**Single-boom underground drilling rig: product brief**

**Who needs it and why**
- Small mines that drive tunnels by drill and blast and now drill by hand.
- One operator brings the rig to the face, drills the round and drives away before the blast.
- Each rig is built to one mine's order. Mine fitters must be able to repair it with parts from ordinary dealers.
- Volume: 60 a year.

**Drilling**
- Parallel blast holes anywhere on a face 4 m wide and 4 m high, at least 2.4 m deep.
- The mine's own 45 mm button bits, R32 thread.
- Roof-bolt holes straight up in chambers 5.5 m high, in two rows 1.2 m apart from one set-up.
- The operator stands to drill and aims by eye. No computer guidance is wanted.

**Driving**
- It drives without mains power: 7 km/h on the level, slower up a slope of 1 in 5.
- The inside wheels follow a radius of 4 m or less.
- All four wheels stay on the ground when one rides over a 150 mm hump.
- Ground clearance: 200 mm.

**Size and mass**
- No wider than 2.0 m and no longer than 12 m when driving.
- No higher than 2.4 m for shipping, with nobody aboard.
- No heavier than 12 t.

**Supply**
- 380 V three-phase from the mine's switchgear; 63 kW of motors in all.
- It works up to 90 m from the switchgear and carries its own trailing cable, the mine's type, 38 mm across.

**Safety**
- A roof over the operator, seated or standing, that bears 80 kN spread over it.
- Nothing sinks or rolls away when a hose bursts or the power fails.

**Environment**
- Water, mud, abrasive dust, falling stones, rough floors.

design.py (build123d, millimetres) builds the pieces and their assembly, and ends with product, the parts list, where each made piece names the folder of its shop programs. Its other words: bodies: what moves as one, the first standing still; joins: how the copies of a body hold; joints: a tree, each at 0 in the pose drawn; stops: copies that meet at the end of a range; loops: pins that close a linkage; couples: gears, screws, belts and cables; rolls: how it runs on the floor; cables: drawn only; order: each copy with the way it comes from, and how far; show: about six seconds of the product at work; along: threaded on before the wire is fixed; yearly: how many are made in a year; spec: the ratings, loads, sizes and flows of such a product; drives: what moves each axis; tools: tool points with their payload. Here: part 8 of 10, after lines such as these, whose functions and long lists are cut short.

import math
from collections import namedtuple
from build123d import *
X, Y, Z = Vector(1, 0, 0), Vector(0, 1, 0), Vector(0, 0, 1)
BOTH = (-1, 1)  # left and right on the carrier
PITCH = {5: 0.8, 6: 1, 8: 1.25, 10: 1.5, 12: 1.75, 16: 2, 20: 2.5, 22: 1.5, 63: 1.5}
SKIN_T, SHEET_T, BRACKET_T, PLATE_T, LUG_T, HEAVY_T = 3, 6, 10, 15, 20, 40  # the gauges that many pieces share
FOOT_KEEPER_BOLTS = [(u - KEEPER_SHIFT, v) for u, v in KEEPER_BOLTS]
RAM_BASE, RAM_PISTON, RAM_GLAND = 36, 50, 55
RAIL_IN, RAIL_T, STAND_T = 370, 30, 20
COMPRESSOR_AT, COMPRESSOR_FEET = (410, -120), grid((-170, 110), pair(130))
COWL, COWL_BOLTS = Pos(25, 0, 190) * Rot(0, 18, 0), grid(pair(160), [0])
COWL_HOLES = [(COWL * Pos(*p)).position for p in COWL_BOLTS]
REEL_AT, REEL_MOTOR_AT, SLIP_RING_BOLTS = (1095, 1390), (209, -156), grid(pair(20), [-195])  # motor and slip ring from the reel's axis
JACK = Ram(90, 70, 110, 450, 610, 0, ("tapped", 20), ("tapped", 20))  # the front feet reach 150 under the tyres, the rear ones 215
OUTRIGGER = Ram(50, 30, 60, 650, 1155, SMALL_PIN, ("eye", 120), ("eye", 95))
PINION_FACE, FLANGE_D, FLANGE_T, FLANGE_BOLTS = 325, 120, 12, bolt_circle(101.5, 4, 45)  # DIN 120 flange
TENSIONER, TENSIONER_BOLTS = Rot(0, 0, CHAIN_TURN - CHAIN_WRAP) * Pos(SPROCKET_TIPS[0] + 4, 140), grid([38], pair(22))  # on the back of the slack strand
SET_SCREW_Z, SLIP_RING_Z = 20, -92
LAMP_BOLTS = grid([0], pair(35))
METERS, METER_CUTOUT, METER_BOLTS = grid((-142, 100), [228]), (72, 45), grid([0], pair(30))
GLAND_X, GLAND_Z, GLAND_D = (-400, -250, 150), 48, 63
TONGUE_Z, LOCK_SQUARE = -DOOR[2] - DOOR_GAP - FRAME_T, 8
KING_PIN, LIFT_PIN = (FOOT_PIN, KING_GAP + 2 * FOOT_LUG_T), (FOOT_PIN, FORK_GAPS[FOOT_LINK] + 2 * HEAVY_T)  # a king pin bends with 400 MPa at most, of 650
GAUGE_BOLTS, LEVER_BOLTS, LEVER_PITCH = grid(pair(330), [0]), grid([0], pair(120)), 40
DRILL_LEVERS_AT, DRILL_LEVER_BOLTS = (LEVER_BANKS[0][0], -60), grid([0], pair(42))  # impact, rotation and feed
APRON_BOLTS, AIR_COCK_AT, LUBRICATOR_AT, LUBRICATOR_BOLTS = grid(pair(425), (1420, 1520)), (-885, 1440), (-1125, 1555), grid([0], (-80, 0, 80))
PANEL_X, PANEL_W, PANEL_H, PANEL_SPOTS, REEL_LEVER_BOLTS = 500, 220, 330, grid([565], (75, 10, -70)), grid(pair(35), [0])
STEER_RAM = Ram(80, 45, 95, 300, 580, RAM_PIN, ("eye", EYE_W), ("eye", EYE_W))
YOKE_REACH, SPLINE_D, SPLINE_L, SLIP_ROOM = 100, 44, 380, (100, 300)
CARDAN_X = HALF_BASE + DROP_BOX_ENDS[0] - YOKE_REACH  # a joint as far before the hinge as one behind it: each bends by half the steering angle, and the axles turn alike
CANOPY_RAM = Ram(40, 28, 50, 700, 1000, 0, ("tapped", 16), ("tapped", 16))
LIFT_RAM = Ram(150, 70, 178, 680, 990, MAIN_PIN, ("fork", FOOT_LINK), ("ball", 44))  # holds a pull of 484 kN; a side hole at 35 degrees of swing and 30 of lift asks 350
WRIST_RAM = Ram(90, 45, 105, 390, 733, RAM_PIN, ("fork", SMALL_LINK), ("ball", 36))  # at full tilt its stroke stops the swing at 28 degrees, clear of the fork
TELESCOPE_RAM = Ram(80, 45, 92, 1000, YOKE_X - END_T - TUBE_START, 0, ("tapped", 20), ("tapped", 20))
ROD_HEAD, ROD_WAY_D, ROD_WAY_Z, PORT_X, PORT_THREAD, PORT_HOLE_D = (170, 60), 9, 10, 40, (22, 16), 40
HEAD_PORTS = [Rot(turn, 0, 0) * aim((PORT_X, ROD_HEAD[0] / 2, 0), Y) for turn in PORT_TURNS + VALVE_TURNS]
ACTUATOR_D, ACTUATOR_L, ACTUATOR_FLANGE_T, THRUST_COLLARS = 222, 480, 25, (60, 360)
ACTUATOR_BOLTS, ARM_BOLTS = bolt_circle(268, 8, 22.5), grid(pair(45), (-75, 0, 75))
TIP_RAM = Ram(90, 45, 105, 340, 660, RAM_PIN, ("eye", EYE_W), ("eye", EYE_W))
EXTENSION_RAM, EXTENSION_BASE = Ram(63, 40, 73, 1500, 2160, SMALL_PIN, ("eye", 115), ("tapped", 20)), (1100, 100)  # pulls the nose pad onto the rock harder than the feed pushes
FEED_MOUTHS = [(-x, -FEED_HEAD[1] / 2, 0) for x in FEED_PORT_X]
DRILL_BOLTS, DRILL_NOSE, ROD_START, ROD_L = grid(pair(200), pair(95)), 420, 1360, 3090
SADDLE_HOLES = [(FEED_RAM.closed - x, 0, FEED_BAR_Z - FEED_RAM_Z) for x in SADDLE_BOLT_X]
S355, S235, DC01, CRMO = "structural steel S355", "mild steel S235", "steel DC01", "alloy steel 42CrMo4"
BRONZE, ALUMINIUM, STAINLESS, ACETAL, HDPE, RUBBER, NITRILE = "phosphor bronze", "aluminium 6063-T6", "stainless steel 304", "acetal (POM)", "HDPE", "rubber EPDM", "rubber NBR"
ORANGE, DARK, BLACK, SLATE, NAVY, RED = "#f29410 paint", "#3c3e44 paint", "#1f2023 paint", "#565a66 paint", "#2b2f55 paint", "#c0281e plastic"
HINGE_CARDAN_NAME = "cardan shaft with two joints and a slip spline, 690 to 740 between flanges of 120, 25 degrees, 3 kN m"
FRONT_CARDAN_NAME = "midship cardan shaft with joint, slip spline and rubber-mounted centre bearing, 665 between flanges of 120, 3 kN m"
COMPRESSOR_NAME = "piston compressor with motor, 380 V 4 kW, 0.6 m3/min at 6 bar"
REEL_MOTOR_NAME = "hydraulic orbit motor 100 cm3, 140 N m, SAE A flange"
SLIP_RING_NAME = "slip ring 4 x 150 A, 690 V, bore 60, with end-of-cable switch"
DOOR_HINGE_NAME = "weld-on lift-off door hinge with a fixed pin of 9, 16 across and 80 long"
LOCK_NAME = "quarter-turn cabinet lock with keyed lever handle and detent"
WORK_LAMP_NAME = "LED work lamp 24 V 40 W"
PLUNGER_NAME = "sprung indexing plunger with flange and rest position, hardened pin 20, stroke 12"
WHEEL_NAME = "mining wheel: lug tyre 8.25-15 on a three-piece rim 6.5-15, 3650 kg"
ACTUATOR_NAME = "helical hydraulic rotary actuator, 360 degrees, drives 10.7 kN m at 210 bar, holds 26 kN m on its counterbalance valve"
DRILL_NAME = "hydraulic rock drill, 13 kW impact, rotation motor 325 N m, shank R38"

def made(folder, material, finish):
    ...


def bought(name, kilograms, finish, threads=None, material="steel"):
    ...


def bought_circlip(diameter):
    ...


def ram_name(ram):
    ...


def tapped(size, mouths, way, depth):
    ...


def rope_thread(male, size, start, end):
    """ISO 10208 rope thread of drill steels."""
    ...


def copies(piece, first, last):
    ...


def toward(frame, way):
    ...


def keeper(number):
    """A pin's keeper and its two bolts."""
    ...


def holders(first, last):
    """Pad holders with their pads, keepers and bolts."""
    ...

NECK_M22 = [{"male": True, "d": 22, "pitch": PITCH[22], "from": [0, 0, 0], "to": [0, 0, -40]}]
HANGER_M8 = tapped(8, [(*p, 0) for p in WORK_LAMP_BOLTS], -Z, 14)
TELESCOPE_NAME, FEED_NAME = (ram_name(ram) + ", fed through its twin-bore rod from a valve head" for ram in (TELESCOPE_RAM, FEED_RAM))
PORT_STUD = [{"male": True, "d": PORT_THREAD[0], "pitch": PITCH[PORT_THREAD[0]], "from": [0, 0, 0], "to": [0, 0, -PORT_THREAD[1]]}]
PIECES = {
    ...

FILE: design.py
    "Compressor": bought(COMPRESSOR_NAME, 65, NAVY, tapped(10, [(*p, 0) for p in COMPRESSOR_FEET], Z, 25) + tapped(8, COWL_HOLES, toward(COWL, -Z), 18)),
    "Compressor cowl": made("compressor_cowl", S235, "#d9d6d0 paint"),
    "Reel bearing housing": made("reel_bearing_housing", S355, ORANGE),
    "Reel bearing outer ring": bought("ball bearing 6016-2RS, 80 x 125 x 22", 0.5, "steel"),
    "Reel bearing inner ring": bought("ball bearing 6016-2RS, 80 x 125 x 22", 0.35, "steel"),
    "Reel shaft": made("reel_shaft", S355, ORANGE),
    "Reel flange": made("reel_flange", S355, ORANGE),
    "Reel drum": made("reel_drum", S355, ORANGE),
    "Reel disc": made("reel_disc", S355, ORANGE),
    "Reel gusset": made("reel_gusset", S355, ORANGE),
    "Reel spoke": made("reel_spoke", S355, ORANGE),
    "Reel ring": made("reel_ring", S235, ORANGE),
    "Thread lock bolt M16x40": {"bought": "ISO4017 M16x40"},
    "Circlip 80": bought_circlip(80),
    "Reel motor": bought(REEL_MOTOR_NAME, 7, DARK),
    "Reel motor shaft": bought(REEL_MOTOR_NAME, 0.6, "steel"),
    "Thread lock bolt M12x35": {"bought": "ISO4017 M12x35"},
    "Reel key": bought("parallel key DIN6885 A 22 x 14 x 63, steel C45", 0.14, "steel"),
    "Motor key": bought("parallel key DIN6885 A 8 x 7 x 32, steel C45", 0.0133, "steel"),
    "Reel sprocket": bought("sprocket 12B-1, 45 teeth, bore 80 with keyway and set screw", 6, "steel", tapped(10, [(40, 0, SET_SCREW_Z)], X, 20)),
    "Motor sprocket": bought("sprocket 12B-1, 12 teeth, bore 25 with keyway and set screw", 0.7, "steel", tapped(10, [(12.5, 0, SET_SCREW_Z)], X, 13.5)),
    "Set screw": {"bought": "ISO4026 M10x16"},
    "Reel chain": bought("roller chain 12B-1, simplex, 58 pitches", 1.4, "steel"),
    "Chain tensioner": bought("sprung chain tensioner with a polyethylene shoe, for 12B-1", 0.6, DARK, tapped(10, [(*p, -STAND_T) for p in TENSIONER_BOLTS], -Z, 20)),
    "Slip ring stator": bought(SLIP_RING_NAME, 9, DARK, tapped(10, [(*p, -STAND_T) for p in SLIP_RING_BOLTS], -Z, 20)),
    "Slip ring rotor": bought(SLIP_RING_NAME, 3, "steel", tapped(10, [(30, 0, SLIP_RING_Z - 13)], X, 15)),
    "Thread lock bolt M10x35": {"bought": "ISO4017 M10x35"},
    "Trailing cable": bought("mining trailing cable 3 x 35 + 3 x 6 mm2, 38 across, 100 m", 230, "#26272b rubber", None, "rubber"),
    "Lead clamp": made("lead_clamp", S235, ORANGE),
    "Hub ring": made("hub_ring", ACETAL, "#7d8088 plastic"),
    "Drum grommet": bought("rubber grommet for a hole of 48 in sheet of 5, cable of 38", 0.01, "black rubber", None, "rubber"),
    "Guide roller": made("guide_roller", ACETAL, "#e9e5dc plastic"),
    "Roller pin": bought("headed pin ISO 2341 30 x 309, with circlip groove", 1.8, "zinc steel"),
    "Circlip 30": bought_circlip(30),
    "Hood side": made("hood_side", S235, ORANGE),
    "Hood top": made("hood_top", S235, ORANGE),
    "Air scoop": made("air_scoop", S235, ORANGE),
    "Tail lamp": bought("LED tail and reversing lamp 24 V 10 W", 0.4, "#c9ccd2 plastic", tapped(8, [(*p, 0) for p in LAMP_BOLTS], Z, 14)),
    "Stop button": bought("emergency stop button 22 mm, mushroom head, 2 NC", 0.08, RED, NECK_M22),
    "Cabinet floor": made("cabinet_floor", S235, ORANGE),
    "Cabinet body": made("cabinet_body", DC01, ORANGE),
    "Gear plate bar": made("gear_plate_bar", S235, ORANGE),
    "Gear plate": made("gear_plate", S235, ORANGE),
    "Cabinet front": made("cabinet_front", DC01, ORANGE),
    "Cabinet rim": made("cabinet_rim", S235, ORANGE),
    "Door hinge pin half": bought(DOOR_HINGE_NAME, 0.074, ORANGE, None, "mild steel S235"),
    "Left door": made("left_door", DC01, ORANGE),
    "Door lap": made("door_lap", DC01, ORANGE),
    "Right door": made("right_door", DC01, ORANGE),
    "Door hinge socket half": bought(DOOR_HINGE_NAME, 0.045, ORANGE, None, "mild steel S235"),
    "Panel meter": bought("digital panel meter 72 x 45, volts or amperes", 0.2, "#3a3550 plastic", tapped(5, [(*p, 0) for p in METER_BOLTS], Z, 9)),
    "Thread lock bolt M5x10": {"bought": "ISO4017 M5x10"},
    "Pilot lamp": bought("lit start button 22 mm, white, 24 V", 0.05, "white plastic", NECK_M22),
    "Selector switch": bought("selector switch 22 mm, 3 positions", 0.08, "black plastic", NECK_M22),
    "Lock barrel": bought(LOCK_NAME, 0.08, "chrome", [{"male": True, "d": 22, "pitch": 1.5, "from": [0, 0, 0], "to": [0, 0, -18]}]),
    "Lock handle": bought(LOCK_NAME, 0.15, "chrome", tapped(6, [(0, 0, TONGUE_Z - 2.5)], Z, 14)),
    "Main breaker": bought("moulded-case breaker and isolator 400 V 160 A with side drive, motor overload and shunt trips", 2.2, "grey plastic"),
    "Mains handle": bought("side-operating isolator handle with shaft of 8, padlocks in the off position, M22 neck, IP65", 0.4, RED, NECK_M22),
    "Contactor": bought("star-delta contactor 400 V 80 A, coil 24 V", 1.6, "grey plastic"),
    "Protection relay": bought("monitoring relay 400 V, phase sequence or earth leakage", 0.4, "grey plastic"),
    "Motor starter": bought("motor starter 400 V 4 kW: overload breaker and contactor, coil 24 V", 0.7, "grey plastic"),
    "Transformer": bought("control transformer 380/24 V 1 kVA, fused", 14, DARK),
    "Charger": bought("battery charger 24 V 20 A", 2.5, "aluminium"),
    "Terminal rail": bought("terminal rail, 35 mm2 power and 2.5 mm2 control terminals, fuses and earth bar", 1.2, "grey plastic"),
    "Cable gland": bought("brass cable gland M63 x 1.5 with O-ring, insert for one cable of 38 or for several, IP68", 0.5, "nickel",
        [{"male": True, "d": GLAND_D, "pitch": PITCH[GLAND_D], "from": [0, 0, 0], "to": [0, 0, -10]}], "brass"),
    "Gland nut": bought("gland lock nut M63 x 1.5", 0.06, "nickel", tapped(GLAND_D, [(0, 0, 0)], Z, 7), "brass"),
    "Door seal": bought("self-adhesive hollow EPDM door seal 12 x 24, endless", 0.45, "black rubber", None, "rubber"),
    "Lock tongue": made("lock_tongue", DC01, "zinc steel"),
    "Thread lock bolt M6x10": {"bought": "ISO4017 M6x10"},
    "Rain lid": made("rain_lid", DC01, ORANGE),
    "Front bulkhead": made("front_bulkhead", S355, ORANGE),
    "Front side plate": made("front_side_plate", S355, ORANGE),
    "Hinge lug": made("hinge_lug", S355, ORANGE),
    "Steering lug": made("steering_lug", S355, ORANGE),
    "Front belly plate": made("front_belly_plate", S355, ORANGE),
    "Axle seat": made("axle_seat", S355, ORANGE),
    "Boom support plate": made("boom_support_plate", S355, ORANGE),
    "Nose plate": made("nose_plate", S355, ORANGE),
    "Nose deck": made("nose_deck", S355, ORANGE),
    "Front cross member": made("front_cross_member", S355, ORANGE),
    "Nose bulkhead": made("nose_bulkhead", S355, ORANGE),
    "Nose web": made("nose_web", S355, ORANGE),
    "Boom shelf": made("boom_shelf", S355, ORANGE),
    "Outrigger housing": made("outrigger_housing", S355, ORANGE),
    "Housing collar": made("housing_collar", S355, ORANGE),
    "Wear strip": made("wear_strip", STAINLESS, "stainless steel"),
    "Floor": made("floor", S355, ORANGE),
    "Support rib": made("support_rib", S355, ORANGE),
    "Support stiffener": made("support_stiffener", S355, ORANGE),
    "Pivot lug": made("pivot_lug", S355, ORANGE),
    "Anchor lug": made("anchor_lug", S355, ORANGE),
    "Swing lug": made("swing_lug", S355, ORANGE),
    "Pivot web": made("pivot_web", S355, ORANGE),
    "Foot web": made("foot_web", S355, ORANGE),
    "Tub column": made("tub_column", S355, ORANGE),
    "Tub beam": made("tub_beam", S355, ORANGE),
    "Tub floor": made("tub_floor", S355, ORANGE),
    "Tub wall": made("tub_wall", S235, ORANGE),
    "Driving panel": made("driving_panel", S235, ORANGE),
    "Tub rail": made("tub_rail", S235, ORANGE),
    "Top tread": made("top_tread", S235, ORANGE),
    "Step cheek": made("step_cheek", S235, ORANGE),
    "Low tread": made("low_tread", S235, ORANGE),
    "Mudguard stay": made("mudguard_stay", S355, ORANGE),
    "Front mudguard lip": made("front_mudguard_lip", S235, ORANGE),
    "Front mudguard": made("front_mudguard", S235, ORANGE),
    "Headlamp hood": made("headlamp_hood", S235, ORANGE),
    "Headlamp cheek": made("headlamp_cheek", S235, ORANGE),
    "Console leg": made("console_leg", S355, ORANGE),
    "Console side": made("console_side", S235, ORANGE),
    "Left console side": made("left_console_side", S235, ORANGE),
    "Cock plate": made("cock_plate", S235, ORANGE),
    "Air cock": bought("panel-mounted air cock G1/4 with handwheel, M22 neck, 10 bar", 0.3, DARK, NECK_M22),
    "Shank lubricator": bought("oil-mist lubricator for the drill's shank, 0.6 l, 10 bar", 2, "aluminium", tapped(8, [(*p, 0) for p in LUBRICATOR_BOLTS], -Z, 13), "aluminium"),
    "Console desk": made("console_desk", S235, ORANGE),
    "Apron cover": made("apron_cover", S235, ORANGE),
    "Console top": made("console_top", S235, ORANGE),
    "Hose wall": made("hose_wall", S355, ORANGE),
    "Valve bank": bought("hydraulic valve bank, 8 sections, pilot operated, 250 bar 120 l/min", 42, BLACK),
    "Drilling valve block": bought("drilling control block: impact, rotation, feed and anti-jamming valves, 250 bar", 60, BLACK),
    "Lever valve": bought("hydraulic pilot valve, 8 hand levers", 11, BLACK, tapped(8, [(*p, 0) for p in LEVER_BOLTS], Z, 16)),
    "Drilling lever valve": bought("hydraulic pilot valve, 3 hand levers with detents", 4.2, BLACK, tapped(8, [(*p, 0) for p in DRILL_LEVER_BOLTS], Z, 16)),
    "Reel lever valve": bought("hydraulic pilot valve, 1 hand lever with detents and shuttle valves", 1.6, BLACK, tapped(8, [(*p, 0) for p in REEL_LEVER_BOLTS], Z, 16)),
    "Gauge panel": bought("gauge panel: 6 pressure gauges 63 mm, 0 to 250 bar, with warning lamps", 4, "#cfd3da paint", tapped(8, [(*p, 0) for p in GAUGE_BOLTS], Z, 15)),
    "Start switch": bought("key switch 22 mm for the diesel, off - run - start, 24 V", 0.08, "black plastic", NECK_M22),
    "Seat": bought("suspension seat with belt, vinyl", 26, "black plastic"),
    "Steering column": bought("steering column with orbitrol metering unit 500 cm3, wheel and travel pedal", 24, BLACK),  # 4.3 turns from lock to lock
    "Brake valve": bought("pedal valve for spring-applied brakes, with a latching parking knob; both let the release pressure off", 7, BLACK),
    "Water valve": bought("flushing water valve G1 with strainer and flow guard, 25 bar, on a stand", 4, "zinc steel"),
    "Steering barrel": bought(ram_name(STEER_RAM), 13, DARK),
    "Steering rod": bought(ram_name(STEER_RAM), 8, "chrome"),
    "Eye pin": made("eye_pin", CRMO, "zinc steel"),
    "Circlip 40": bought_circlip(40),
    "Hinge pin": made("hinge_pin", CRMO, "zinc steel"),
    "Pin keeper": made("pin_keeper", S355, "zinc steel"),
    "Circlip 60": bought_circlip(60),
    "Cardan rear half": bought(HINGE_CARDAN_NAME, 4.5, DARK),
    "Cardan spider": bought(HINGE_CARDAN_NAME, 0.9, "steel"),
    "Cardan front half": bought(HINGE_CARDAN_NAME, 4, DARK),
    "Cardan flange yoke": bought(HINGE_CARDAN_NAME, 2.4, DARK),
    "Front cardan": bought(FRONT_CARDAN_NAME, 14, DARK, tapped(10, [(-CARDAN_X - YOKE_REACH, *p) for p in FLANGE_BOLTS], -X, FLANGE_T)),
    "Centre bearing": bought(FRONT_CARDAN_NAME, 3.5, DARK),
    "Outrigger barrel": bought(ram_name(OUTRIGGER), 9, DARK),
    "Outrigger rod": bought(ram_name(OUTRIGGER), 7, "chrome"),
    "Beam pin": made("beam_pin", CRMO, "zinc steel"),
    "Anchor pin": made("anchor_pin", CRMO, "zinc steel"),
    "Jack barrel": bought(ram_name(JACK), 26, "#858a94 paint", tapped(20, [(0, 0, 0)], X, RAM_BASE - 4)),
    "Jack rod": bought(ram_name(JACK), 18, "chrome", tapped(20, [(0, 0, 0)], -X, RAM_BASE - 4)),
    "Thread lock bolt M12x30": {"bought": "ISO4017 M12x30"},
    "Jack foot": made("jack_foot", S355, "zinc steel"),
    "Post plate": made("post_plate", S355, ORANGE),
    "Post sleeve": made("post_sleeve", S355, ORANGE),
    "Canopy stop body": bought(PLUNGER_NAME, 0.45, "zinc steel"),
    "Canopy stop pin": bought(PLUNGER_NAME, 0.2, RED),
    "Grab rail": made("grab_rail", S235, ORANGE),
    "Canopy post": made("canopy_post", S355, ORANGE),
    "Post cover": made("post_cover", S355, ORANGE),
    "Canopy barrel": bought(ram_name(CANOPY_RAM), 6, DARK, tapped(CANOPY_RAM.base[1], [(0, 0, 0)], X, RAM_BASE - 4)),
    "Canopy rod": bought(ram_name(CANOPY_RAM), 5, "chrome", tapped(CANOPY_RAM.tip[1], [(0, 0, 0)], -X, RAM_BASE - 4)),
    "Roof beam": made("roof_beam", S355, ORANGE),
    "Roof rib": made("roof_rib", S355, ORANGE),
    "Roof web": made("roof_web", S355, ORANGE),
    "Roof gusset": made("roof_gusset", S355, ORANGE),
    "Roof rafter": made("roof_rafter", S355, ORANGE),
    "Rear roof panel": made("rear_roof_panel", S235, ORANGE),
    "Front roof panel": made("front_roof_panel", S235, ORANGE),
    "Work lamp": bought(WORK_LAMP_NAME, 1.2, BLACK, HANGER_M8),
    "Work lamp lens": bought(WORK_LAMP_NAME, 0.1, "#c9ccd2 plastic"),
    "Lamp grommet": bought("rubber grommet for a hole of 16 in sheet of 4, cable of 10", 0.002, "black rubber", None, "rubber"),
    "Beacon": bought("LED warning beacon 24 V 10 W, red", 0.6, RED, HANGER_M8),
    "Mud flap": made("mud_flap", RUBBER, "black rubber"),
    "Flap strip": made("flap_strip", S235, ORANGE),
    "Thread lock bolt M8x25": {"bought": "ISO4017 M8x25"},
    "Wheel rim": bought(WHEEL_NAME, 38, "#e39a2b paint"),
    "Tyre": bought(WHEEL_NAME, 62, "#2f2f33 rubber", None, "rubber"),
    "Thread lock bolt M20x35": {"bought": "ISO4017 M20x35"},
    "Boom tube": made("boom_tube", CRMO, ORANGE),
    "Lift yoke": made("lift_yoke", S355, ORANGE),
    "Yoke gusset": made("yoke_gusset", S355, ORANGE),
    "Ball lug": made("ball_lug", S355, ORANGE),
    "Lift lug": made("lift_lug", S355, ORANGE),
    "Hose fan": made("hose_fan", S355, ORANGE),
    "Hose hoop": made("hose_hoop", S355, ORANGE),
    "Boom stiffener": made("boom_stiffener", S355, ORANGE),
    "Fork plate": made("fork_plate", S355, ORANGE),
    "Main lug": made("main_lug", S355, ORANGE),
    "Boom lug": made("boom_lug", S355, ORANGE),
    "Guide ring": made("guide_ring", S355, ORANGE),
    "Guide housing": made("guide_housing", S355, ORANGE),
    "Boom collar": made("boom_collar", S355, ORANGE),
    "Inner tube": made("inner_tube", CRMO, ORANGE),  # the tracks of the guide pads are masked, and run in grease
    "Inner end plate": made("inner_end_plate", S355, ORANGE),
    "Inner flange": made("inner_flange", S355, ORANGE),
    "Inner plug": made("inner_plug", S355, ORANGE),
    "Telescope slider": made("telescope_slider", BRONZE, "bronze"),
    "Thread lock bolt M16x55": {"bought": "ISO4017 M16x55"},
    "Telescope barrel": bought(TELESCOPE_NAME, 17, DARK, tapped(TELESCOPE_RAM.base[1], [(0, 0, 0)], X, RAM_BASE - 4)),
    "Telescope rod": bought(TELESCOPE_NAME, 29, "chrome", tapped(TELESCOPE_RAM.tip[1], [(0, 0, 0)], X, RAM_BASE - 4)
                            + [t for p in HEAD_PORTS for t in tapped(PORT_THREAD[0], [p.position], toward(p, -Z), PORT_THREAD[1] + 2)]),
    "Hose adapter": bought("long straight stud coupling ISO 8434-1, M22 x 1.5 to 12 S", 0.16, "zinc steel", PORT_STUD),
    "Valve cartridge": bought("counterbalance valve cartridge M22 x 1.5, 40 l/min, set to 350 bar", 0.2, "zinc steel", PORT_STUD),
    "Nose tube": made("nose_tube", S355, ORANGE),
    "Nose band": made("nose_band", S355, ORANGE),
    "Wrist yoke": made("wrist_yoke", S355, ORANGE),
    "Wrist gusset": made("wrist_gusset", S355, ORANGE),
    "Nose fork plate": made("nose_fork_plate", S355, ORANGE),
    "Rear shield stay": made("rear_shield_stay", S235, ORANGE),
    "Front shield stay": made("front_shield_stay", S235, ORANGE),
    "Main link": made("main_link", CRMO, ORANGE),
    "Foot link": made("foot_link", S355, ORANGE),
    "Main bush": bought("flanged bimetal bush with grease pockets, CuPb10Sn10 on steel, 60 x 65 x 50, flange 90 x 2.5", 0.26, "bronze"),
    "Foot bush": bought("flanged bimetal bush with grease pockets, CuPb10Sn10 on steel, 80 x 85 x 60, flange 130 x 2.5", 0.47, "bronze"),
    "Cylinder link": made("cylinder_link", CRMO, ORANGE),
    "Small bush": bought("flanged bimetal bush with grease pockets, CuPb10Sn10 on steel, 60 x 65 x 40, flange 90 x 2.5", 0.22, "bronze"),
    "Head plate": made("head_plate", S355, ORANGE),
    "Link lug": made("link_lug", S355, ORANGE),
    "Link web": made("link_web", S355, ORANGE),
    "Head gusset": made("head_gusset", S355, ORANGE),
    "Head rib": made("head_rib", S355, ORANGE),
    "Roll flange": made("roll_flange", S355, ORANGE),
    "Arm dowel": bought("hardened dowel pin ISO 8734, 20 m6 x 50", 0.123, "steel"),
    "Drive pin": made("drive_pin", CRMO, "zinc steel"),
    "Roll arm cheek": made("roll_arm_cheek", S355, ORANGE),
    "Cross shaft": made("cross_shaft", S355, ORANGE),
    "Tip crank": made("tip_crank", S355, ORANGE),
    "Cradle hub": made("cradle_hub", S355, ORANGE),
    "Cradle side": made("cradle_side", S355, ORANGE),
    "Cradle web": made("cradle_web", S355, ORANGE),
    "Cradle seat": made("cradle_seat", S355, ORANGE),
    "Tip bracket": made("tip_bracket", S355, ORANGE),
    "Tip lug": made("tip_lug", S355, ORANGE),
    "Cradle guard": made("cradle_guard", S235, ORANGE),
    "Cradle bush": made("cradle_bush", BRONZE, "bronze"),
    "Holding valve": bought("double counterbalance valve block, 250 bar", 4, BLACK),
    "Accumulator": bought("diaphragm accumulator 0.3 l, 210 bar, on a bracket", 1.6, BLACK),
    "Extension barrel": bought(ram_name(EXTENSION_RAM), 20, DARK),
    "Extension rod": bought(ram_name(EXTENSION_RAM), 22, "chrome", tapped(EXTENSION_RAM.tip[1], [(0, 0, 0)], -X, RAM_BASE - 4)),
    "Pad holder": made("pad_holder", ALUMINIUM, "anodised aluminium"),
    "Slide pad": made("slide_pad", HDPE, "black plastic"),
    "Pad keeper": made("pad_keeper", STAINLESS, "stainless steel"),
    "Thread lock bolt M6x16": {"bought": "ISO4017 M6x16"},
    "Feed bar": made("feed_bar", S355, DARK),
    "Rear feed rib": made("rear_feed_rib", S355, DARK),
    "Front feed rib": made("front_feed_rib", S355, DARK),
    "Slide post": made("slide_post", S355, DARK),
    "Rear sheave cheek": made("rear_sheave_cheek", S355, DARK),
    "Front sheave cheek": made("front_sheave_cheek", S355, DARK),
    "Rope sheave": made("rope_sheave", CRMO, "zinc steel"),
    "Sheave bush": bought("graphite-plugged bush, CuZn25Al5, 30 x 38 x 24", 0.08, "bronze", None, "brass"),
    "Sheave pin": made("sheave_pin", CRMO, "zinc steel"),
    "Feed barrel": bought(FEED_NAME, 18, DARK, tapped(16, SADDLE_HOLES, -Z, 17)),
    "Feed rod": bought(FEED_NAME, 17, "chrome", tapped(20, [(0, 0, 0)], -X, RAM_BASE - 4) + tapped(PORT_THREAD[0], FEED_MOUTHS, Y, PORT_THREAD[1] + 2)),
    "Washer M16": {"bought": "ISO7089 M16"},
    "Thread lock bolt M16x50": {"bought": "ISO4017 M16x50"},
    "Rope terminal": bought("swaged stud M16 10.9 on a matched set of three compacted steel wire ropes 6.5 mm, 42 kN each", 0.45, "zinc steel", [{"male": True, "d": 16, "pitch": PITCH[16], "from": [0, 0, -65], "to": [0, 0, 30]}]),
    "Nut M16": {"bought": "ISO4032 M16"},
    "Anchor plate": made("anchor_plate", S355, "#8d9096 paint"),
    "Slide plate": made("slide_plate", S355, "#8d9096 paint"),
    "Drum pin": made("drum_pin", S355, "#8d9096 paint"),
    "Middle rod guide": made("middle_rod_guide", S355, ORANGE),
    "Hose drum core": made("hose_drum_core", S235, DARK),
    "Hose drum flange": made("hose_drum_flange", S235, DARK),
    "Carriage plate": made("carriage_plate", S355, "#8d9096 paint"),
    "Rope anchor": made("rope_anchor", S355, "#8d9096 paint"),
    "Bracket bar": made("bracket_bar", S355, ORANGE),
    "Hose bracket": made("hose_bracket", S355, ORANGE),
    "Feed beam": made("feed_beam", ALUMINIUM, "aluminium"),
    "Rail strip": bought("cold-formed angle 35 x 35 x 1, stainless steel 304, cut to 4399", 2.35, "stainless steel", None, STAINLESS),
    "Thread lock bolt M8x100": {"bought": "ISO4017 M8x100"},
    "Rear end plate": made("rear_end_plate", S355, ORANGE),
    "Thread lock bolt M12x50": {"bought": "ISO4017 M12x50"},
    "Thread lock bolt M20x55": {"bought": "ISO4017 M20x55"},
    "Thread lock bolt M20x70": {"bought": "ISO4017 M20x70"},
    "Thread lock bolt M12x40": {"bought": "ISO4017 M12x40"},
    "Drum bush": bought("flanged bush of oil-filled sintered bronze, ISO 2795, 40 x 46 x 25, flange 52 x 3", 0.085, "bronze"),
    "Rock drill": bought(DRILL_NAME, 118, DARK),
    "Shank adapter": bought(DRILL_NAME, 2.5, "steel", [rope_thread(True, 38, -70, 0)]),
    "Front rod guide": made("front_rod_guide", S355, ORANGE),
    "Nose pad": bought("solid polyurethane buffer 125 x 125, 90 Shore A, with M16 stud", 1.9, "black rubber",
        [{"male": True, "d": 16, "pitch": 2, "from": [0, 0, 0], "to": [0, 0, -20]}], "rubber"),
    "Guide liner": bought("polyurethane centraliser bush for rod hex 35, snaps into a hole of 70", 0.15, "black rubber", None, "rubber"),
    "Coupling sleeve": bought("coupling sleeve R38, 55 x 140", 1.5, "blackened steel", [rope_thread(False, 38, 0, 140)]),
    "Drill rod": bought("drifter rod R38 - hex 35 - R32, 3090 long, with flushing hole", 24, "blackened steel",
        [rope_thread(True, 38, 0, 70), rope_thread(True, 32, ROD_L - 60, ROD_L)]),
    "Drill bit": bought("carbide button bit 45, R32", 0.8, "steel", [rope_thread(False, 32, -60, 0)]),
    "Telescope guide": made("telescope_guide", BRONZE, "bronze"),
    "Guide shim": made("guide_shim", STAINLESS, "stainless steel"),
    "Guide retainer": made("guide_retainer", S355, ORANGE),
    "Guide wiper": made("guide_wiper", NITRILE, "black rubber"),
    "Boom pin": made("boom_pin", CRMO, "zinc steel"),
    "King pin": made("king_pin", CRMO, "zinc steel"),
    "Lift pin": made("lift_pin", CRMO, "zinc steel"),
    "Link pin": made("link_pin", CRMO, "zinc steel"),
    "Wrist barrel": bought(ram_name(WRIST_RAM), 19, ORANGE),
    "Wrist rod": bought(ram_name(WRIST_RAM), 11, "chrome"),
    "Wrist ball": bought(ram_name(WRIST_RAM), 0.7, "steel"),
    "Ball pin": made("ball_pin", CRMO, "zinc steel"),
    "Lift ball pin": made("lift_ball_pin", CRMO, "zinc steel"),
    "Roll actuator shaft": bought(ACTUATOR_NAME, 55, DARK),
    "Roll actuator housing": bought(ACTUATOR_NAME, 88, DARK, tapped(20, [(*p, ACTUATOR_L) for p in ARM_BOLTS], -Z, 32)),
    "Shaft cap": made("shaft_cap", S355, ORANGE),
    "Tip barrel": bought(ram_name(TIP_RAM), 14, ORANGE),
    "Tip rod": bought(ram_name(TIP_RAM), 9, "chrome"),
    "Lift barrel": bought(ram_name(LIFT_RAM), 74, DARK, [t for s in BOTH for t in tapped(10, [(-u, s * LIFT_PIN[1] / 2, v) for u, v in FOOT_KEEPER_BOLTS], -Y * s, HEAVY_T)]),
    "Lift rod": bought(ram_name(LIFT_RAM), 33, "chrome"),
    "Lift ball": bought(ram_name(LIFT_RAM), 1.3, "steel"),
    "Rear shield": made("rear_shield", S235, SLATE),
    "Front shield": made("front_shield", S235, SLATE),
    "Nut M12": {"bought": "ISO4032 M12"},
}

BODIES = {
    "rear frame": ["Rear bulkhead-1"],
    "left outrigger": ["Outrigger beam-1", "Jack column-3", "Jack cap-3", "Jack collar-3", *copies("Jack gusset", 5, 6), "Outrigger rod-1", "Beam pin-1", "Circlip 30-5",
        "Jack barrel-3", "Thread lock bolt M20x50-23", *copies("Thread lock bolt M12x30", 5, 6), "Beam cover-1"],
    "right outrigger": ["Outrigger beam-2", "Jack column-4", "Jack cap-4", "Jack collar-4", *copies("Jack gusset", 7, 8), "Outrigger rod-2", "Beam pin-2", "Circlip 30-6",
        "Jack barrel-4", "Thread lock bolt M20x50-24", *copies("Thread lock bolt M12x30", 7, 8), "Beam cover-2"],
    "rear axle": ["Axle housing-1",
        *copies("Axle shim", 1, 2), *copies("Axle thrust washer", 1, 2)],
    "front frame": ["Axle housing-2", "Front bulkhead-1", *copies("Front side plate", 1, 2), *copies("Hinge lug", 1, 4), *copies("Steering lug", 1, 4), "Front belly plate-1",
        *copies("Axle seat", 1, 2), "Boom support plate-1", "Nose plate-1", *copies("Nose deck", 1, 2), "Front cross member-1", "Nose bulkhead-1", *copies("Nose web", 1, 2),
        "Boom shelf-1", *copies("Outrigger housing", 1, 2), *copies("Housing collar", 1, 2), *copies("Wear strip", 1, 16), "Floor-1", *copies("Support rib", 1, 2),
        *copies("Support stiffener", 1, 2), *copies("Anchor lug", 1, 4), *copies("Swing lug", 1, 2), *copies("Foot web", 1, 6), *copies("Tub column", 1, 2), "Tub beam-1", "Tub floor-1", "Tub wall-1",
        "Tub rail-1", *copies("Top tread", 1, 2), *copies("Step cheek", 1, 4), *copies("Low tread", 1, 2), *copies("Mudguard stay", 1, 4), *copies("Front mudguard lip", 1, 4),
        *copies("Front mudguard", 1, 2), *copies("Headlamp hood", 1, 2), *copies("Headlamp cheek", 1, 4), *copies("Console leg", 1, 2), "Left console side-1", "Console side-1",
        "Console desk-1", "Console top-1", "Hose wall-1", *copies("Thread lock bolt M20x50", 17, 20), *copies("Valve bank", 1, 2), *copies("Thread lock bolt M12x35", 3, 10),
        "Drilling valve block-1", *copies("Thread lock bolt M12x25", 5, 6), *copies("Lever valve", 1, 2), *copies("Thread lock bolt M8x16", 49, 54),
        *copies("Thread lock bolt M8x16", 69, 72), "Gauge panel-1", "Stop button-3", "Start switch-1", *copies("Panel nut", 7, 8), "Seat-1", "Steering column-1", "Water valve-1",
        *copies("Thread lock bolt M10x25", 13, 22), *copies("Eye pin", 1, 2), *copies("Circlip 40", 1, 2), *copies("Hinge pin", 1, 2),
        *copies("Circlip 80", 2, 4), *copies("Outrigger barrel", 1, 2), *copies("Anchor pin", 1, 2), *copies("Circlip 30", 7, 8), *copies("Post plate", 1, 2),
        *copies("Post sleeve", 1, 2), *copies("Grab rail", 1, 2), *copies("Canopy barrel", 1, 2), *copies("Thread lock bolt M16x40", 7, 8),
        *copies("Thread lock bolt M16x40", 11, 18), *copies("Work lamp", 7, 8), *copies("Work lamp lens", 7, 8), *copies("Lamp grommet", 1, 2), *copies("Mud flap", 3, 4),
        *copies("Flap strip", 3, 4), *copies("Thread lock bolt M8x25", 5, 8), *copies("Nut M8", 9, 12), *copies("King pin", 1, 3),
        *(name for k in (3, 4, 5, 9, 10) for name in keeper(k)), *copies("Grease nipple", 4, 5), "Centre bearing-1", *copies("Thread lock bolt M12x35", 30, 31),
        *copies("Canopy stop body", 1, 4), "Drilling lever valve-1", "Brake valve-1", *copies("Thread lock bolt M10x25", 55, 56), "Cock plate-1", "Air cock-1", "Panel nut-10",
        "Shank lubricator-1", "Apron cover-1", *copies("Thread lock bolt M8x16", 89, 101), *copies("Nut M8", 15, 18),
        *copies("Steering lock lug", 1, 2), "Driving panel-1", "Stop button-4", "Panel nut-11", "Reel lever valve-1", *copies("Thread lock bolt M8x16", 102, 107)],
    "rear left wheel": ["Axle hub-1", "Wheel rim-1", "Tyre-1", *copies("Thread lock bolt M20x35", 1, 8)],
    "rear right wheel": ["Axle hub-2", "Wheel rim-2", "Tyre-2", *copies("Thread lock bolt M20x35", 9, 16)],
    "front left wheel": ["Axle hub-3", "Wheel rim-3", "Tyre-3", *copies("Thread lock bolt M20x35", 17, 24)],
    "front right wheel": ["Axle hub-4", "Wheel rim-4", "Tyre-4", *copies("Thread lock bolt M20x35", 25, 32)],
    "rear shaft": ["Axle pinion-1", "Drop box shaft-1", "Rear cardan-1", *copies("Thread lock bolt M10x25", 1, 8), *copies("Thread lock bolt M10x25", 23, 26),
        "Cardan flange yoke-1"],
    "front shaft": ["Axle pinion-2", "Front cardan-1", "Cardan flange yoke-2", *copies("Thread lock bolt M10x25", 27, 30), *copies("Thread lock bolt M10x25", 51, 54)],
    "reel": [*copies("Reel bearing inner ring", 1, 2), "Reel shaft-1", "Reel flange-1", "Reel drum-1", "Reel disc-1", *copies("Reel gusset", 1, 8), *copies("Reel spoke", 1, 16),
        *copies("Reel ring", 1, 2), "Circlip 80-1", "Reel key-1", "Reel sprocket-1", "Set screw-1", "Set screw-3", "Slip ring rotor-1", *copies("Thread lock bolt M16x35", 5, 10),
        *copies("Washer M16", 5, 10),
        "Trailing cable-1", "Lead clamp-1", *copies("Thread lock bolt M8x16", 9, 10), "Hub ring-1", "Drum grommet-1"],
    "reel motor": ["Reel motor shaft-1", "Motor key-1", "Motor sprocket-1", "Set screw-2"],
    "top roller": ["Guide roller-1"],
    "bottom roller": ["Guide roller-2"],
    "outer roller": ["Guide roller-3"],
    "inner roller": ["Guide roller-4"],
    "left door": ["Left door-1", "Door lap-1", *copies("Door hinge socket half", 1, 2), "Earth stud-3", "Nut M8-2", *copies("Panel meter", 1, 2),
        *copies("Thread lock bolt M5x10", 1, 4), "Pilot lamp-1", "Selector switch-1", "Stop button-2", *copies("Panel nut", 3, 5)],
    "right door": ["Right door-1", *copies("Door hinge socket half", 3, 4), "Earth stud-4", "Nut M8-3", "Lock barrel-1", "Panel nut-6"],
    "door lock": ["Lock handle-1", "Lock tongue-1", "Thread lock bolt M6x10-1"],
    "left steering barrel": ["Steering barrel-1"],
    "right steering barrel": ["Steering barrel-2"],
    "left steering rod": ["Steering rod-1"],
    "right steering rod": ["Steering rod-2"],
    "spider": ["Cardan spider-1"],
    "slip shaft": ["Cardan rear half-1"],
    "slip sleeve": ["Cardan front half-1"],
    "front spider": ["Cardan spider-2"],
    "rear left foot": ["Jack rod-1", "Jack foot-1", "Thread lock bolt M20x50-25"],
    "rear right foot": ["Jack rod-2", "Jack foot-2", "Thread lock bolt M20x50-26"],
    "front left foot": ["Jack rod-3", "Jack foot-3", "Thread lock bolt M20x50-27"],
    "front right foot": ["Jack rod-4", "Jack foot-4", "Thread lock bolt M20x50-28"],
    "left canopy stop": ["Canopy stop pin-1"],
    "right canopy stop": ["Canopy stop pin-2"],
    "left top stop": ["Canopy stop pin-3"],
    "right top stop": ["Canopy stop pin-4"],
    "front lock pin": ["Steering lock pin-1", "Linch pin-1"],
    "rear lock pin": ["Steering lock pin-2", "Linch pin-2"],
    "canopy": [*copies("Canopy post", 1, 2), *copies("Post plate", 3, 4), *copies("Canopy rod", 1, 2), *copies("Thread lock bolt M16x40", 9, 10),
        *copies("Thread lock bolt M16x40", 19, 26), "Roof beam-1", *copies("Roof rib", 1, 3), *copies("Roof gusset", 1, 2),
        *copies("Roof web", 1, 2), *copies("Roof rafter", 1, 2), "Rear roof panel-1",
        "Front roof panel-1", *copies("Work lamp", 1, 6), *copies("Work lamp lens", 1, 6), "Beacon-1", *copies("Thread lock bolt M8x16", 55, 68), *copies("Post cover", 1, 2)],

    "boom": ["Boom tube-1", "Lift yoke-1", *copies("Yoke gusset", 1, 2), *copies("Lift lug", 1, 4), "Hose fan-1", *copies("Hose hoop", 1, 2), *copies("Boom stiffener", 1, 2),
        "Fork plate-1", *copies("Boom lug", 1, 2), "Boom collar-1", "Telescope rod-1", "Thread lock bolt M20x50-30", *copies("Telescope guide", 1, 4),
        *copies("Guide retainer", 1, 2), *copies("Thread lock bolt M16x50", 1, 4), "Lift pin-1", "Circlip 80-5", *copies("Lift ball", 1, 2), *copies("Lift ball pin", 1, 2),
        *copies("Circlip 60", 7, 8), *keeper(6),
        "Guide ring-1", *copies("Guide housing", 1, 2), *copies("Guide shim", 1, 4), *copies("Guide wiper", 1, 2),
        *copies("Thread lock bolt M8x25", 9, 14), *copies("Grease nipple", 18, 22),
        *copies("Hose adapter", 1, 2), *copies("Valve cartridge", 1, 2)],
    "inner boom": ["Inner tube-1", "Inner end plate-1", "Inner flange-1", "Telescope slider-1", *copies("Thread lock bolt M12x30", 9, 12), "Telescope barrel-1",
        "Thread lock bolt M20x50-29", "Nose tube-1", "Nose band-1", "Wrist yoke-1", *copies("Ball lug", 1, 4), "Nose fork plate-1", *copies("Main lug", 1, 2), "Rear shield stay-1",
        "Front shield stay-1", *copies("Thread lock bolt M20x70", 1, 10), "Boom pin-1", "Circlip 60-1", *copies("Wrist ball", 1, 2), *copies("Ball pin", 1, 2),
        *copies("Circlip 40", 6, 7), "Rear shield-1", "Front shield-1", *copies("Thread lock bolt M12x25", 11, 16), *copies("Nut M12", 1, 4), *keeper(1),
        "Inner plug-1", *copies("Wrist gusset", 1, 2)],
    "foot link": ["Foot link-1", *copies("Foot bush", 1, 4), *copies("Grease nipple", 6, 7)],
    "wrist link": ["Main link-1", *copies("Main bush", 1, 4), *copies("Grease nipple", 8, 9)],
    "left lift link": ["Foot link-2", *copies("Foot bush", 5, 8), *copies("Grease nipple", 10, 11)],
    "right lift link": ["Foot link-3", *copies("Foot bush", 9, 12), *copies("Grease nipple", 12, 13)],
    "left wrist link": ["Cylinder link-1", *copies("Small bush", 1, 4), *copies("Grease nipple", 14, 15)],
    "right wrist link": ["Cylinder link-2", *copies("Small bush", 5, 8), *copies("Grease nipple", 16, 17)],
    "head": ["Head plate-1", *copies("Pivot lug", 1, 2), *copies("Pivot web", 1, 2), *copies("Link lug", 1, 4), *copies("Link web", 1, 2), *copies("Head gusset", 1, 2),
        *copies("Head rib", 1, 2), "Boom pin-2", "Circlip 60-2", *copies("Link pin", 1, 2), *copies("Circlip 60", 3, 4), "Roll actuator shaft-1",
        *copies("Thread lock bolt M20x50", 31, 38), *keeper(2)],
    "roll arm": ["Roll flange-1", *copies("Roll arm cheek", 1, 2), "Cross shaft-1", *copies("Tip crank", 1, 2), "Roll actuator housing-1",
        *copies("Thread lock bolt M20x50", 39, 44), "Shaft cap-1", *copies("Thread lock bolt M12x35", 19, 21), "Eye pin-6", "Circlip 40-9", "Arm dowel-1", "Drive pin-1"],
    "cradle": ["Cradle hub-1", *copies("Cradle side", 1, 2), "Cradle web-1", *copies("Cradle seat", 1, 2), "Tip bracket-1", *copies("Tip lug", 1, 2), "Cradle guard-1",
        *copies("Cradle bush", 1, 2), "Grease nipple-3", *copies("Holding valve", 1, 2), *copies("Accumulator", 1, 2), *copies("Thread lock bolt M8x16", 73, 78),
        "Extension barrel-1", "Anchor pin-3", "Circlip 30-9", *holders(1, 4), "Eye pin-5", "Circlip 40-8",
        *copies("Thread lock bolt M12x35", 22, 29)],
    "feed": ["Extension rod-1", "Feed rod-1", *copies("Hose adapter", 3, 4),
        *copies("Rope terminal", 1, 2), *copies("Nut M16", 1, 2), *copies("Nut M16", 5, 6), "Anchor plate-1", *copies("Rope anchor", 1, 2),
        "Bracket bar-1", "Hose bracket-1", "Feed beam-1", *copies("Thread lock bolt M8x100", 1, 2), *copies("Nut M8", 13, 14), "Rear end plate-1",
        *copies("Thread lock bolt M12x50", 1, 4), *copies("Thread lock bolt M12x25", 7, 10), "Thread lock bolt M20x55-1", "Thread lock bolt M20x55-2", "Front rod guide-1",
        *copies("Thread lock bolt M12x40", 9, 12), "Nose pad-1", "Guide liner-2", *copies("Rail strip", 1, 4)],
    "hose slide": [*holders(5, 8), "Feed bar-1", "Rear feed rib-1", "Front feed rib-1",
        *copies("Slide post", 1, 2), "Rear sheave cheek-1", "Front sheave cheek-1", *copies("Sheave pin", 1, 2), *copies("Circlip 30", 10, 11), "Feed barrel-1",
        *copies("Thread lock bolt M16x55", 1, 4), *copies("Slide plate", 1, 2), "Drum pin-1", "Middle rod guide-1",
        *copies("Thread lock bolt M12x35", 11, 18), *copies("Thread lock bolt M16x40", 27, 28), "Circlip 40-5", "Guide liner-1"],
    "carriage": [*holders(9, 12), *copies("Rope terminal", 3, 4), *copies("Nut M16", 3, 4),
        *copies("Nut M16", 7, 8), "Carriage plate-1", *copies("Rope anchor", 3, 4), *copies("Thread lock bolt M12x40", 1, 8), "Rock drill-1", *copies("Washer M16", 1, 4),
        *copies("Thread lock bolt M16x45", 5, 8)],
    "rear sheave": ["Rope sheave-1", "Sheave bush-1"],
    "front sheave": ["Rope sheave-2", "Sheave bush-2"],
    "hose drum": ["Hose drum core-1", *copies("Hose drum flange", 1, 2), *copies("Drum bush", 1, 2)],
    "drill string": ["Shank adapter-1", "Coupling sleeve-1", "Drill rod-1", "Drill bit-1"],
    "left wrist barrel": ["Wrist barrel-1", "Link pin-3", "Circlip 60-5"],
    "right wrist barrel": ["Wrist barrel-2", "Link pin-4", "Circlip 60-6"],
    "left wrist rod": ["Wrist rod-1"],
    "right wrist rod": ["Wrist rod-2"],
    "tip barrel": ["Tip barrel-1"],
    "tip rod": ["Tip rod-1"],
    "left lift barrel": ["Lift barrel-1", "Lift pin-2", "Circlip 80-6", *keeper(7)],
    "right lift barrel": ["Lift barrel-2", "Lift pin-3", "Circlip 80-7", *keeper(8)],
    "left lift rod": ["Lift rod-1"],
    "right lift rod": ["Lift rod-2"],
}

WELDS = {  # MAG fillet welds: each piece, and what it is welded to
    "Rear side plate-1": ["Rear bulkhead-1"],
    "Rear side plate-2": ["Rear bulkhead-1"],
    "Axle hanger-1": [*copies("Rear side plate", 1, 2)],
    "Axle hanger-2": [*copies("Rear side plate", 1, 2)],
    "Rear belly plate-1": [*copies("Rear side plate", 1, 2), "Axle hanger-1"],
    "Engine bearer-1": [*copies("Rear side plate", 1, 2)],
    "Engine bearer-2": [*copies("Rear side plate", 1, 2)],
    "Tail plate-1": [*copies("Rear side plate", 1, 2)],
    "Hinge tongue-1": ["Rear bulkhead-1"],
    "Hinge tongue-2": ["Rear bulkhead-1"],
    "Steering ear-1": ["Rear bulkhead-1"],
    "Steering ear-2": ["Rear bulkhead-1"],
    "Steering ear-3": ["Rear bulkhead-1"],
    "Steering ear-4": ["Rear bulkhead-1"],
    "Steering stop-1": ["Rear bulkhead-1"],
    "Steering stop-2": ["Rear bulkhead-1"],
    "Deck-1": ["Rear bulkhead-1", *copies("Rear side plate", 1, 2), *copies("Axle hanger", 1, 2)],
    "Radiator shelf-1": [*copies("Rear side plate", 1, 2), "Tail plate-1"],
    "Rear mudguard-1": ["Rear side plate-1"],
    "Rear mudguard-2": ["Rear side plate-2"],
    "Rear mudguard lip-1": ["Rear mudguard-1"],
    "Rear mudguard lip-2": ["Rear mudguard-2"],
    "Stand rail-1": ["Rear mudguard-1"],
    "Stand rail-2": ["Rear mudguard-1"],
    "Stand rail-3": ["Rear mudguard-2"],
    "Stand rail-4": ["Rear mudguard-2"],
    "Side tray-1": ["Rear side plate-1"],
    "Side tray-2": ["Rear side plate-2"],
    "Tray gusset-1": ["Rear side plate-1", "Side tray-1"],
    "Tray gusset-2": ["Rear side plate-1", "Side tray-1"],
    "Tray gusset-3": ["Rear side plate-2", "Side tray-2"],
    "Tray gusset-4": ["Rear side plate-2", "Side tray-2"],
    "Earth stud-1": ["Rear side plate-1"],
    "Isolator bracket-1": ["Stand rail-1"],
    "Shelf leg-1": ["Deck-1"],
    "Shelf leg-2": ["Deck-1"],
    "Shelf leg-3": ["Deck-1"],
    "Shelf leg-4": ["Deck-1"],
    "Compressor shelf-1": [*copies("Shelf leg", 1, 4)],
    "Hood post-1": ["Rear side plate-1"],
    "Hood post-2": ["Rear side plate-2"],
    "Hood cheek-1": ["Tail plate-1", "Radiator shelf-1"],
    "Hood cheek-2": ["Tail plate-1", "Radiator shelf-1"],
    "Hood back-1": ["Tail plate-1", *copies("Hood cheek", 1, 2)],
    "Grille-1": ["Hood back-1"],
    "Tail lamp guard-1": ["Hood cheek-1"],
    "Tail lamp guard-2": ["Hood cheek-2"],
    "Reel stand-1": ["Rear side plate-1", "Tail plate-1", "Radiator shelf-1", "Hood post-1", "Hood cheek-1"],
    "Guide arm-1": ["Reel stand-1"],
    "Guide arm-2": ["Reel stand-1", "Guide arm-1"],
    "Guide shelf-1": ["Reel stand-1", "Guide arm-2"],
    "Stand border-1": ["Reel stand-1", "Guide shelf-1"],
    "Guide gusset-1": [*copies("Guide arm", 1, 2), "Guide shelf-1"],
    "Guide gusset-2": [*copies("Guide arm", 1, 2), "Guide shelf-1"],
    "Guide cheek-1": ["Guide shelf-1"],
    "Guide cheek-2": ["Guide shelf-1"],
    "Guide bridge-1": [*copies("Guide cheek", 1, 2)],
    "Guide bridge-2": [*copies("Guide cheek", 1, 2)],
    "Side guard-1": ["Rear side plate-1", *copies("Guide arm", 1, 2)],
    "Jack stub-1": ["Rear side plate-1"],
    "Jack stub-2": ["Rear side plate-1"],
    "Jack stub-3": ["Rear side plate-2"],
    "Jack stub-4": ["Rear side plate-2"],
    "Jack column-1": [*copies("Jack stub", 1, 2)],
    "Jack column-2": [*copies("Jack stub", 3, 4)],
    "Jack cap-1": ["Jack column-1"],
    "Jack cap-2": ["Jack column-2"],
    "Jack collar-1": ["Jack column-1"],
    "Jack collar-2": ["Jack column-2"],
    "Jack gusset-1": ["Jack column-1", "Jack cap-1"],
    "Jack gusset-2": ["Jack column-1", "Jack cap-1"],
    "Jack gusset-3": ["Jack column-2", "Jack cap-2"],
    "Jack gusset-4": ["Jack column-2", "Jack cap-2"],
    "Fuel tank wall-1": ["Fuel tank floor-1", "Rear side plate-2", "Hood post-2"],
    "Fuel tank wall-2": ["Fuel tank floor-1", "Fuel tank wall-1", "Rear side plate-2"],
    "Fuel tank top-1": [*copies("Fuel tank wall", 1, 2), "Hood post-2"],
    "Fuel tank floor-1": ["Rear side plate-2"],
    "Reel flange-1": ["Reel shaft-1"],
    "Oil tank baffle-1": ["Oil tank floor-1"],
    "Oil tank wall-1": ["Oil tank floor-1"],
    "Oil tank wall-2": ["Oil tank floor-1", "Oil tank wall-1"],
    "Oil tank top-1": [*copies("Oil tank wall", 1, 2)],
    "Reel disc-1": ["Reel drum-1"],
    "Reel gusset-1": ["Reel drum-1", "Reel disc-1"],
    "Reel gusset-2": ["Reel drum-1", "Reel disc-1"],
    "Reel gusset-3": ["Reel drum-1", "Reel disc-1"],
    "Reel gusset-4": ["Reel drum-1", "Reel disc-1"],
    "Reel gusset-5": ["Reel drum-1", "Reel disc-1"],
    "Reel gusset-6": ["Reel drum-1", "Reel disc-1"],
    "Reel gusset-7": ["Reel drum-1", "Reel disc-1"],
    "Reel gusset-8": ["Reel drum-1", "Reel disc-1"],
    "Reel spoke-1": ["Reel drum-1"],
    "Reel spoke-2": ["Reel drum-1"],
    "Reel spoke-3": ["Reel drum-1"],
    "Reel spoke-4": ["Reel drum-1"],
    "Reel spoke-5": ["Reel drum-1"],
    "Reel spoke-6": ["Reel drum-1"],
    "Reel spoke-7": ["Reel drum-1"],
    "Reel spoke-8": ["Reel drum-1"],
    "Reel spoke-9": ["Reel drum-1"],
    "Reel spoke-10": ["Reel drum-1"],
    "Reel spoke-11": ["Reel drum-1"],
    "Reel spoke-12": ["Reel drum-1"],
    "Reel spoke-13": ["Reel drum-1"],
    "Reel spoke-14": ["Reel drum-1"],
    "Reel spoke-15": ["Reel drum-1"],
    "Reel spoke-16": ["Reel drum-1"],
    "Reel ring-1": [*copies("Reel spoke", 1, 8)],
    "Reel ring-2": [*copies("Reel spoke", 9, 16)],
    "Air scoop-1": ["Hood top-1"],
    "Cabinet body-1": ["Cabinet floor-1"],
    "Gear plate bar-1": ["Cabinet body-1"],
    "Gear plate bar-2": ["Cabinet body-1"],
    "Gear plate-1": [*copies("Gear plate bar", 1, 2)],
    "Cabinet front-1": ["Cabinet floor-1", "Cabinet body-1"],
    "Earth stud-2": ["Cabinet floor-1"],
    "Cabinet rim-1": ["Cabinet body-1", "Cabinet front-1"],
    "Door hinge pin half-1": ["Cabinet front-1"],
    "Door hinge pin half-2": ["Cabinet front-1"],
    "Door hinge pin half-3": ["Cabinet front-1"],
    "Door hinge pin half-4": ["Cabinet front-1"],
    "Door lap-1": ["Left door-1"],
    "Door hinge socket half-1": ["Left door-1"],
    "Door hinge socket half-2": ["Left door-1"],
    "Earth stud-3": ["Left door-1"],
    "Door hinge socket half-3": ["Right door-1"],
    "Door hinge socket half-4": ["Right door-1"],
    "Earth stud-4": ["Right door-1"],
    "Front side plate-1": ["Front bulkhead-1"],
    "Front side plate-2": ["Front bulkhead-1"],
    "Hinge lug-1": ["Front bulkhead-1"],
    "Hinge lug-2": ["Front bulkhead-1"],
    "Hinge lug-3": ["Front bulkhead-1"],
    "Hinge lug-4": ["Front bulkhead-1"],
    "Steering lug-1": ["Front side plate-1"],
    "Steering lug-2": ["Front side plate-1"],
    "Steering lug-3": ["Front side plate-2"],
    "Steering lug-4": ["Front side plate-2"],
    "Front belly plate-1": ["Front bulkhead-1", *copies("Front side plate", 1, 2)],
    "Axle seat-1": ["Front side plate-1"],
    "Axle seat-2": ["Front side plate-2"],
    "Boom support plate-1": [*copies("Front side plate", 1, 2), *copies("Axle seat", 1, 2)],
    "Nose plate-1": [*copies("Front side plate", 1, 2)],
    "Nose web-1": ["Nose plate-1"],
    "Nose web-2": ["Nose plate-1"],
    "Nose deck-1": [*copies("Front side plate", 1, 2), "Nose plate-1", *copies("Nose web", 1, 2)],
    "Nose deck-2": [*copies("Front side plate", 1, 2), "Nose plate-1"],
    "Front cross member-1": [*copies("Front side plate", 1, 2), "Front belly plate-1"],
    "Nose bulkhead-1": [*copies("Front side plate", 1, 2), *copies("Nose web", 1, 2)],
    "Boom shelf-1": [*copies("Front side plate", 1, 2), "Boom support plate-1"],
    "Outrigger housing-1": [*copies("Front side plate", 1, 2), *copies("Nose web", 1, 2)],
    "Outrigger housing-2": [*copies("Front side plate", 1, 2), *copies("Nose web", 1, 2)],
    "Housing collar-1": ["Outrigger housing-1"],
    "Housing collar-2": ["Outrigger housing-2"],
    "Wear strip-1": ["Outrigger housing-1"],
    "Wear strip-2": ["Outrigger housing-1"],
    "Wear strip-3": ["Outrigger housing-1"],
    "Wear strip-4": ["Outrigger housing-1"],
    "Wear strip-5": ["Outrigger housing-2"],
    "Wear strip-6": ["Outrigger housing-2"],
    "Wear strip-7": ["Outrigger housing-2"],
    "Wear strip-8": ["Outrigger housing-2"],
    "Floor-1": ["Front bulkhead-1", *copies("Front side plate", 1, 2), "Boom support plate-1", "Front cross member-1"],
    "Support rib-1": ["Boom support plate-1", "Floor-1"],
    "Support rib-2": ["Boom support plate-1", "Floor-1"],
    "Support stiffener-1": ["Boom support plate-1", *copies("Support rib", 1, 2)],
    "Support stiffener-2": ["Boom support plate-1", *copies("Support rib", 1, 2)],
    "Anchor lug-1": ["Boom support plate-1"],
    "Anchor lug-2": ["Boom support plate-1"],
    "Anchor lug-3": ["Boom support plate-1"],
    "Anchor lug-4": ["Boom support plate-1"],
    "Swing lug-1": ["Boom support plate-1"],
    "Swing lug-2": ["Boom support plate-1"],
    "Foot web-1": ["Boom support plate-1", *copies("Anchor lug", 1, 2)],
    "Foot web-2": ["Boom support plate-1", *copies("Anchor lug", 1, 2)],
    "Foot web-3": ["Boom support plate-1", *copies("Anchor lug", 3, 4)],
    "Foot web-4": ["Boom support plate-1", *copies("Anchor lug", 3, 4)],
    "Foot web-5": ["Boom support plate-1", *copies("Swing lug", 1, 2)],
    "Foot web-6": ["Boom support plate-1", *copies("Swing lug", 1, 2)],
    "Tub column-1": ["Front side plate-1"],
    "Tub column-2": ["Front side plate-2"],
    "Tub beam-1": ["Floor-1", *copies("Tub column", 1, 2)],
    "Tub floor-1": ["Tub beam-1"],
    "Driving panel-1": ["Tub floor-1", "Tub wall-1"],
    **{name: ["Tub column-2"] for name in copies("Steering lock lug", 1, 2)},
    **{name: ["Rear side plate-2"] for name in copies("Steering lock lug", 3, 6)},
    "Tub wall-1": ["Tub floor-1"],
    "Tub rail-1": ["Tub floor-1"],
    "Top tread-1": ["Front side plate-1", "Floor-1"],
    "Top tread-2": ["Front side plate-2", "Floor-1"],
    "Step cheek-1": ["Front side plate-1", "Top tread-1"],
    "Step cheek-2": ["Front side plate-1", "Top tread-1"],
    "Step cheek-3": ["Front side plate-2", "Top tread-2"],
    "Step cheek-4": ["Front side plate-2", "Top tread-2"],
    "Low tread-1": [*copies("Step cheek", 1, 2)],
    "Low tread-2": [*copies("Step cheek", 3, 4)],
    "Mudguard stay-1": ["Front side plate-1"],
    "Mudguard stay-2": ["Front side plate-1"],
    "Mudguard stay-3": ["Front side plate-2"],
    "Mudguard stay-4": ["Front side plate-2"],
    "Front mudguard lip-1": [*copies("Mudguard stay", 1, 2)],
    "Front mudguard lip-2": [*copies("Mudguard stay", 3, 4)],
    "Front mudguard-1": ["Front mudguard lip-1"],
    "Front mudguard-2": ["Front mudguard lip-2"],
    "Front mudguard lip-3": ["Front mudguard-1"],
    "Front mudguard lip-4": ["Front mudguard-2"],
    "Headlamp hood-1": ["Front mudguard-1"],
    "Headlamp hood-2": ["Front mudguard-2"],
    "Headlamp cheek-1": ["Front mudguard-1", "Headlamp hood-1"],
    "Headlamp cheek-2": ["Front mudguard-1", "Headlamp hood-1"],
    "Headlamp cheek-3": ["Front mudguard-2", "Headlamp hood-2"],
    "Headlamp cheek-4": ["Front mudguard-2", "Headlamp hood-2"],
    "Console leg-1": ["Front side plate-1"],
    "Console leg-2": ["Front side plate-2"],
    "Left console side-1": ["Console leg-1"],
    "Console side-1": ["Console leg-2"],
    "Console desk-1": ["Left console side-1", "Console side-1"],
    "Console top-1": ["Boom support plate-1", *copies("Console leg", 1, 2), "Left console side-1", "Console side-1"],
    "Hose wall-1": ["Console top-1"],
    "Cock plate-1": ["Left console side-1"],
    "Jack column-3": ["Outrigger beam-1"],
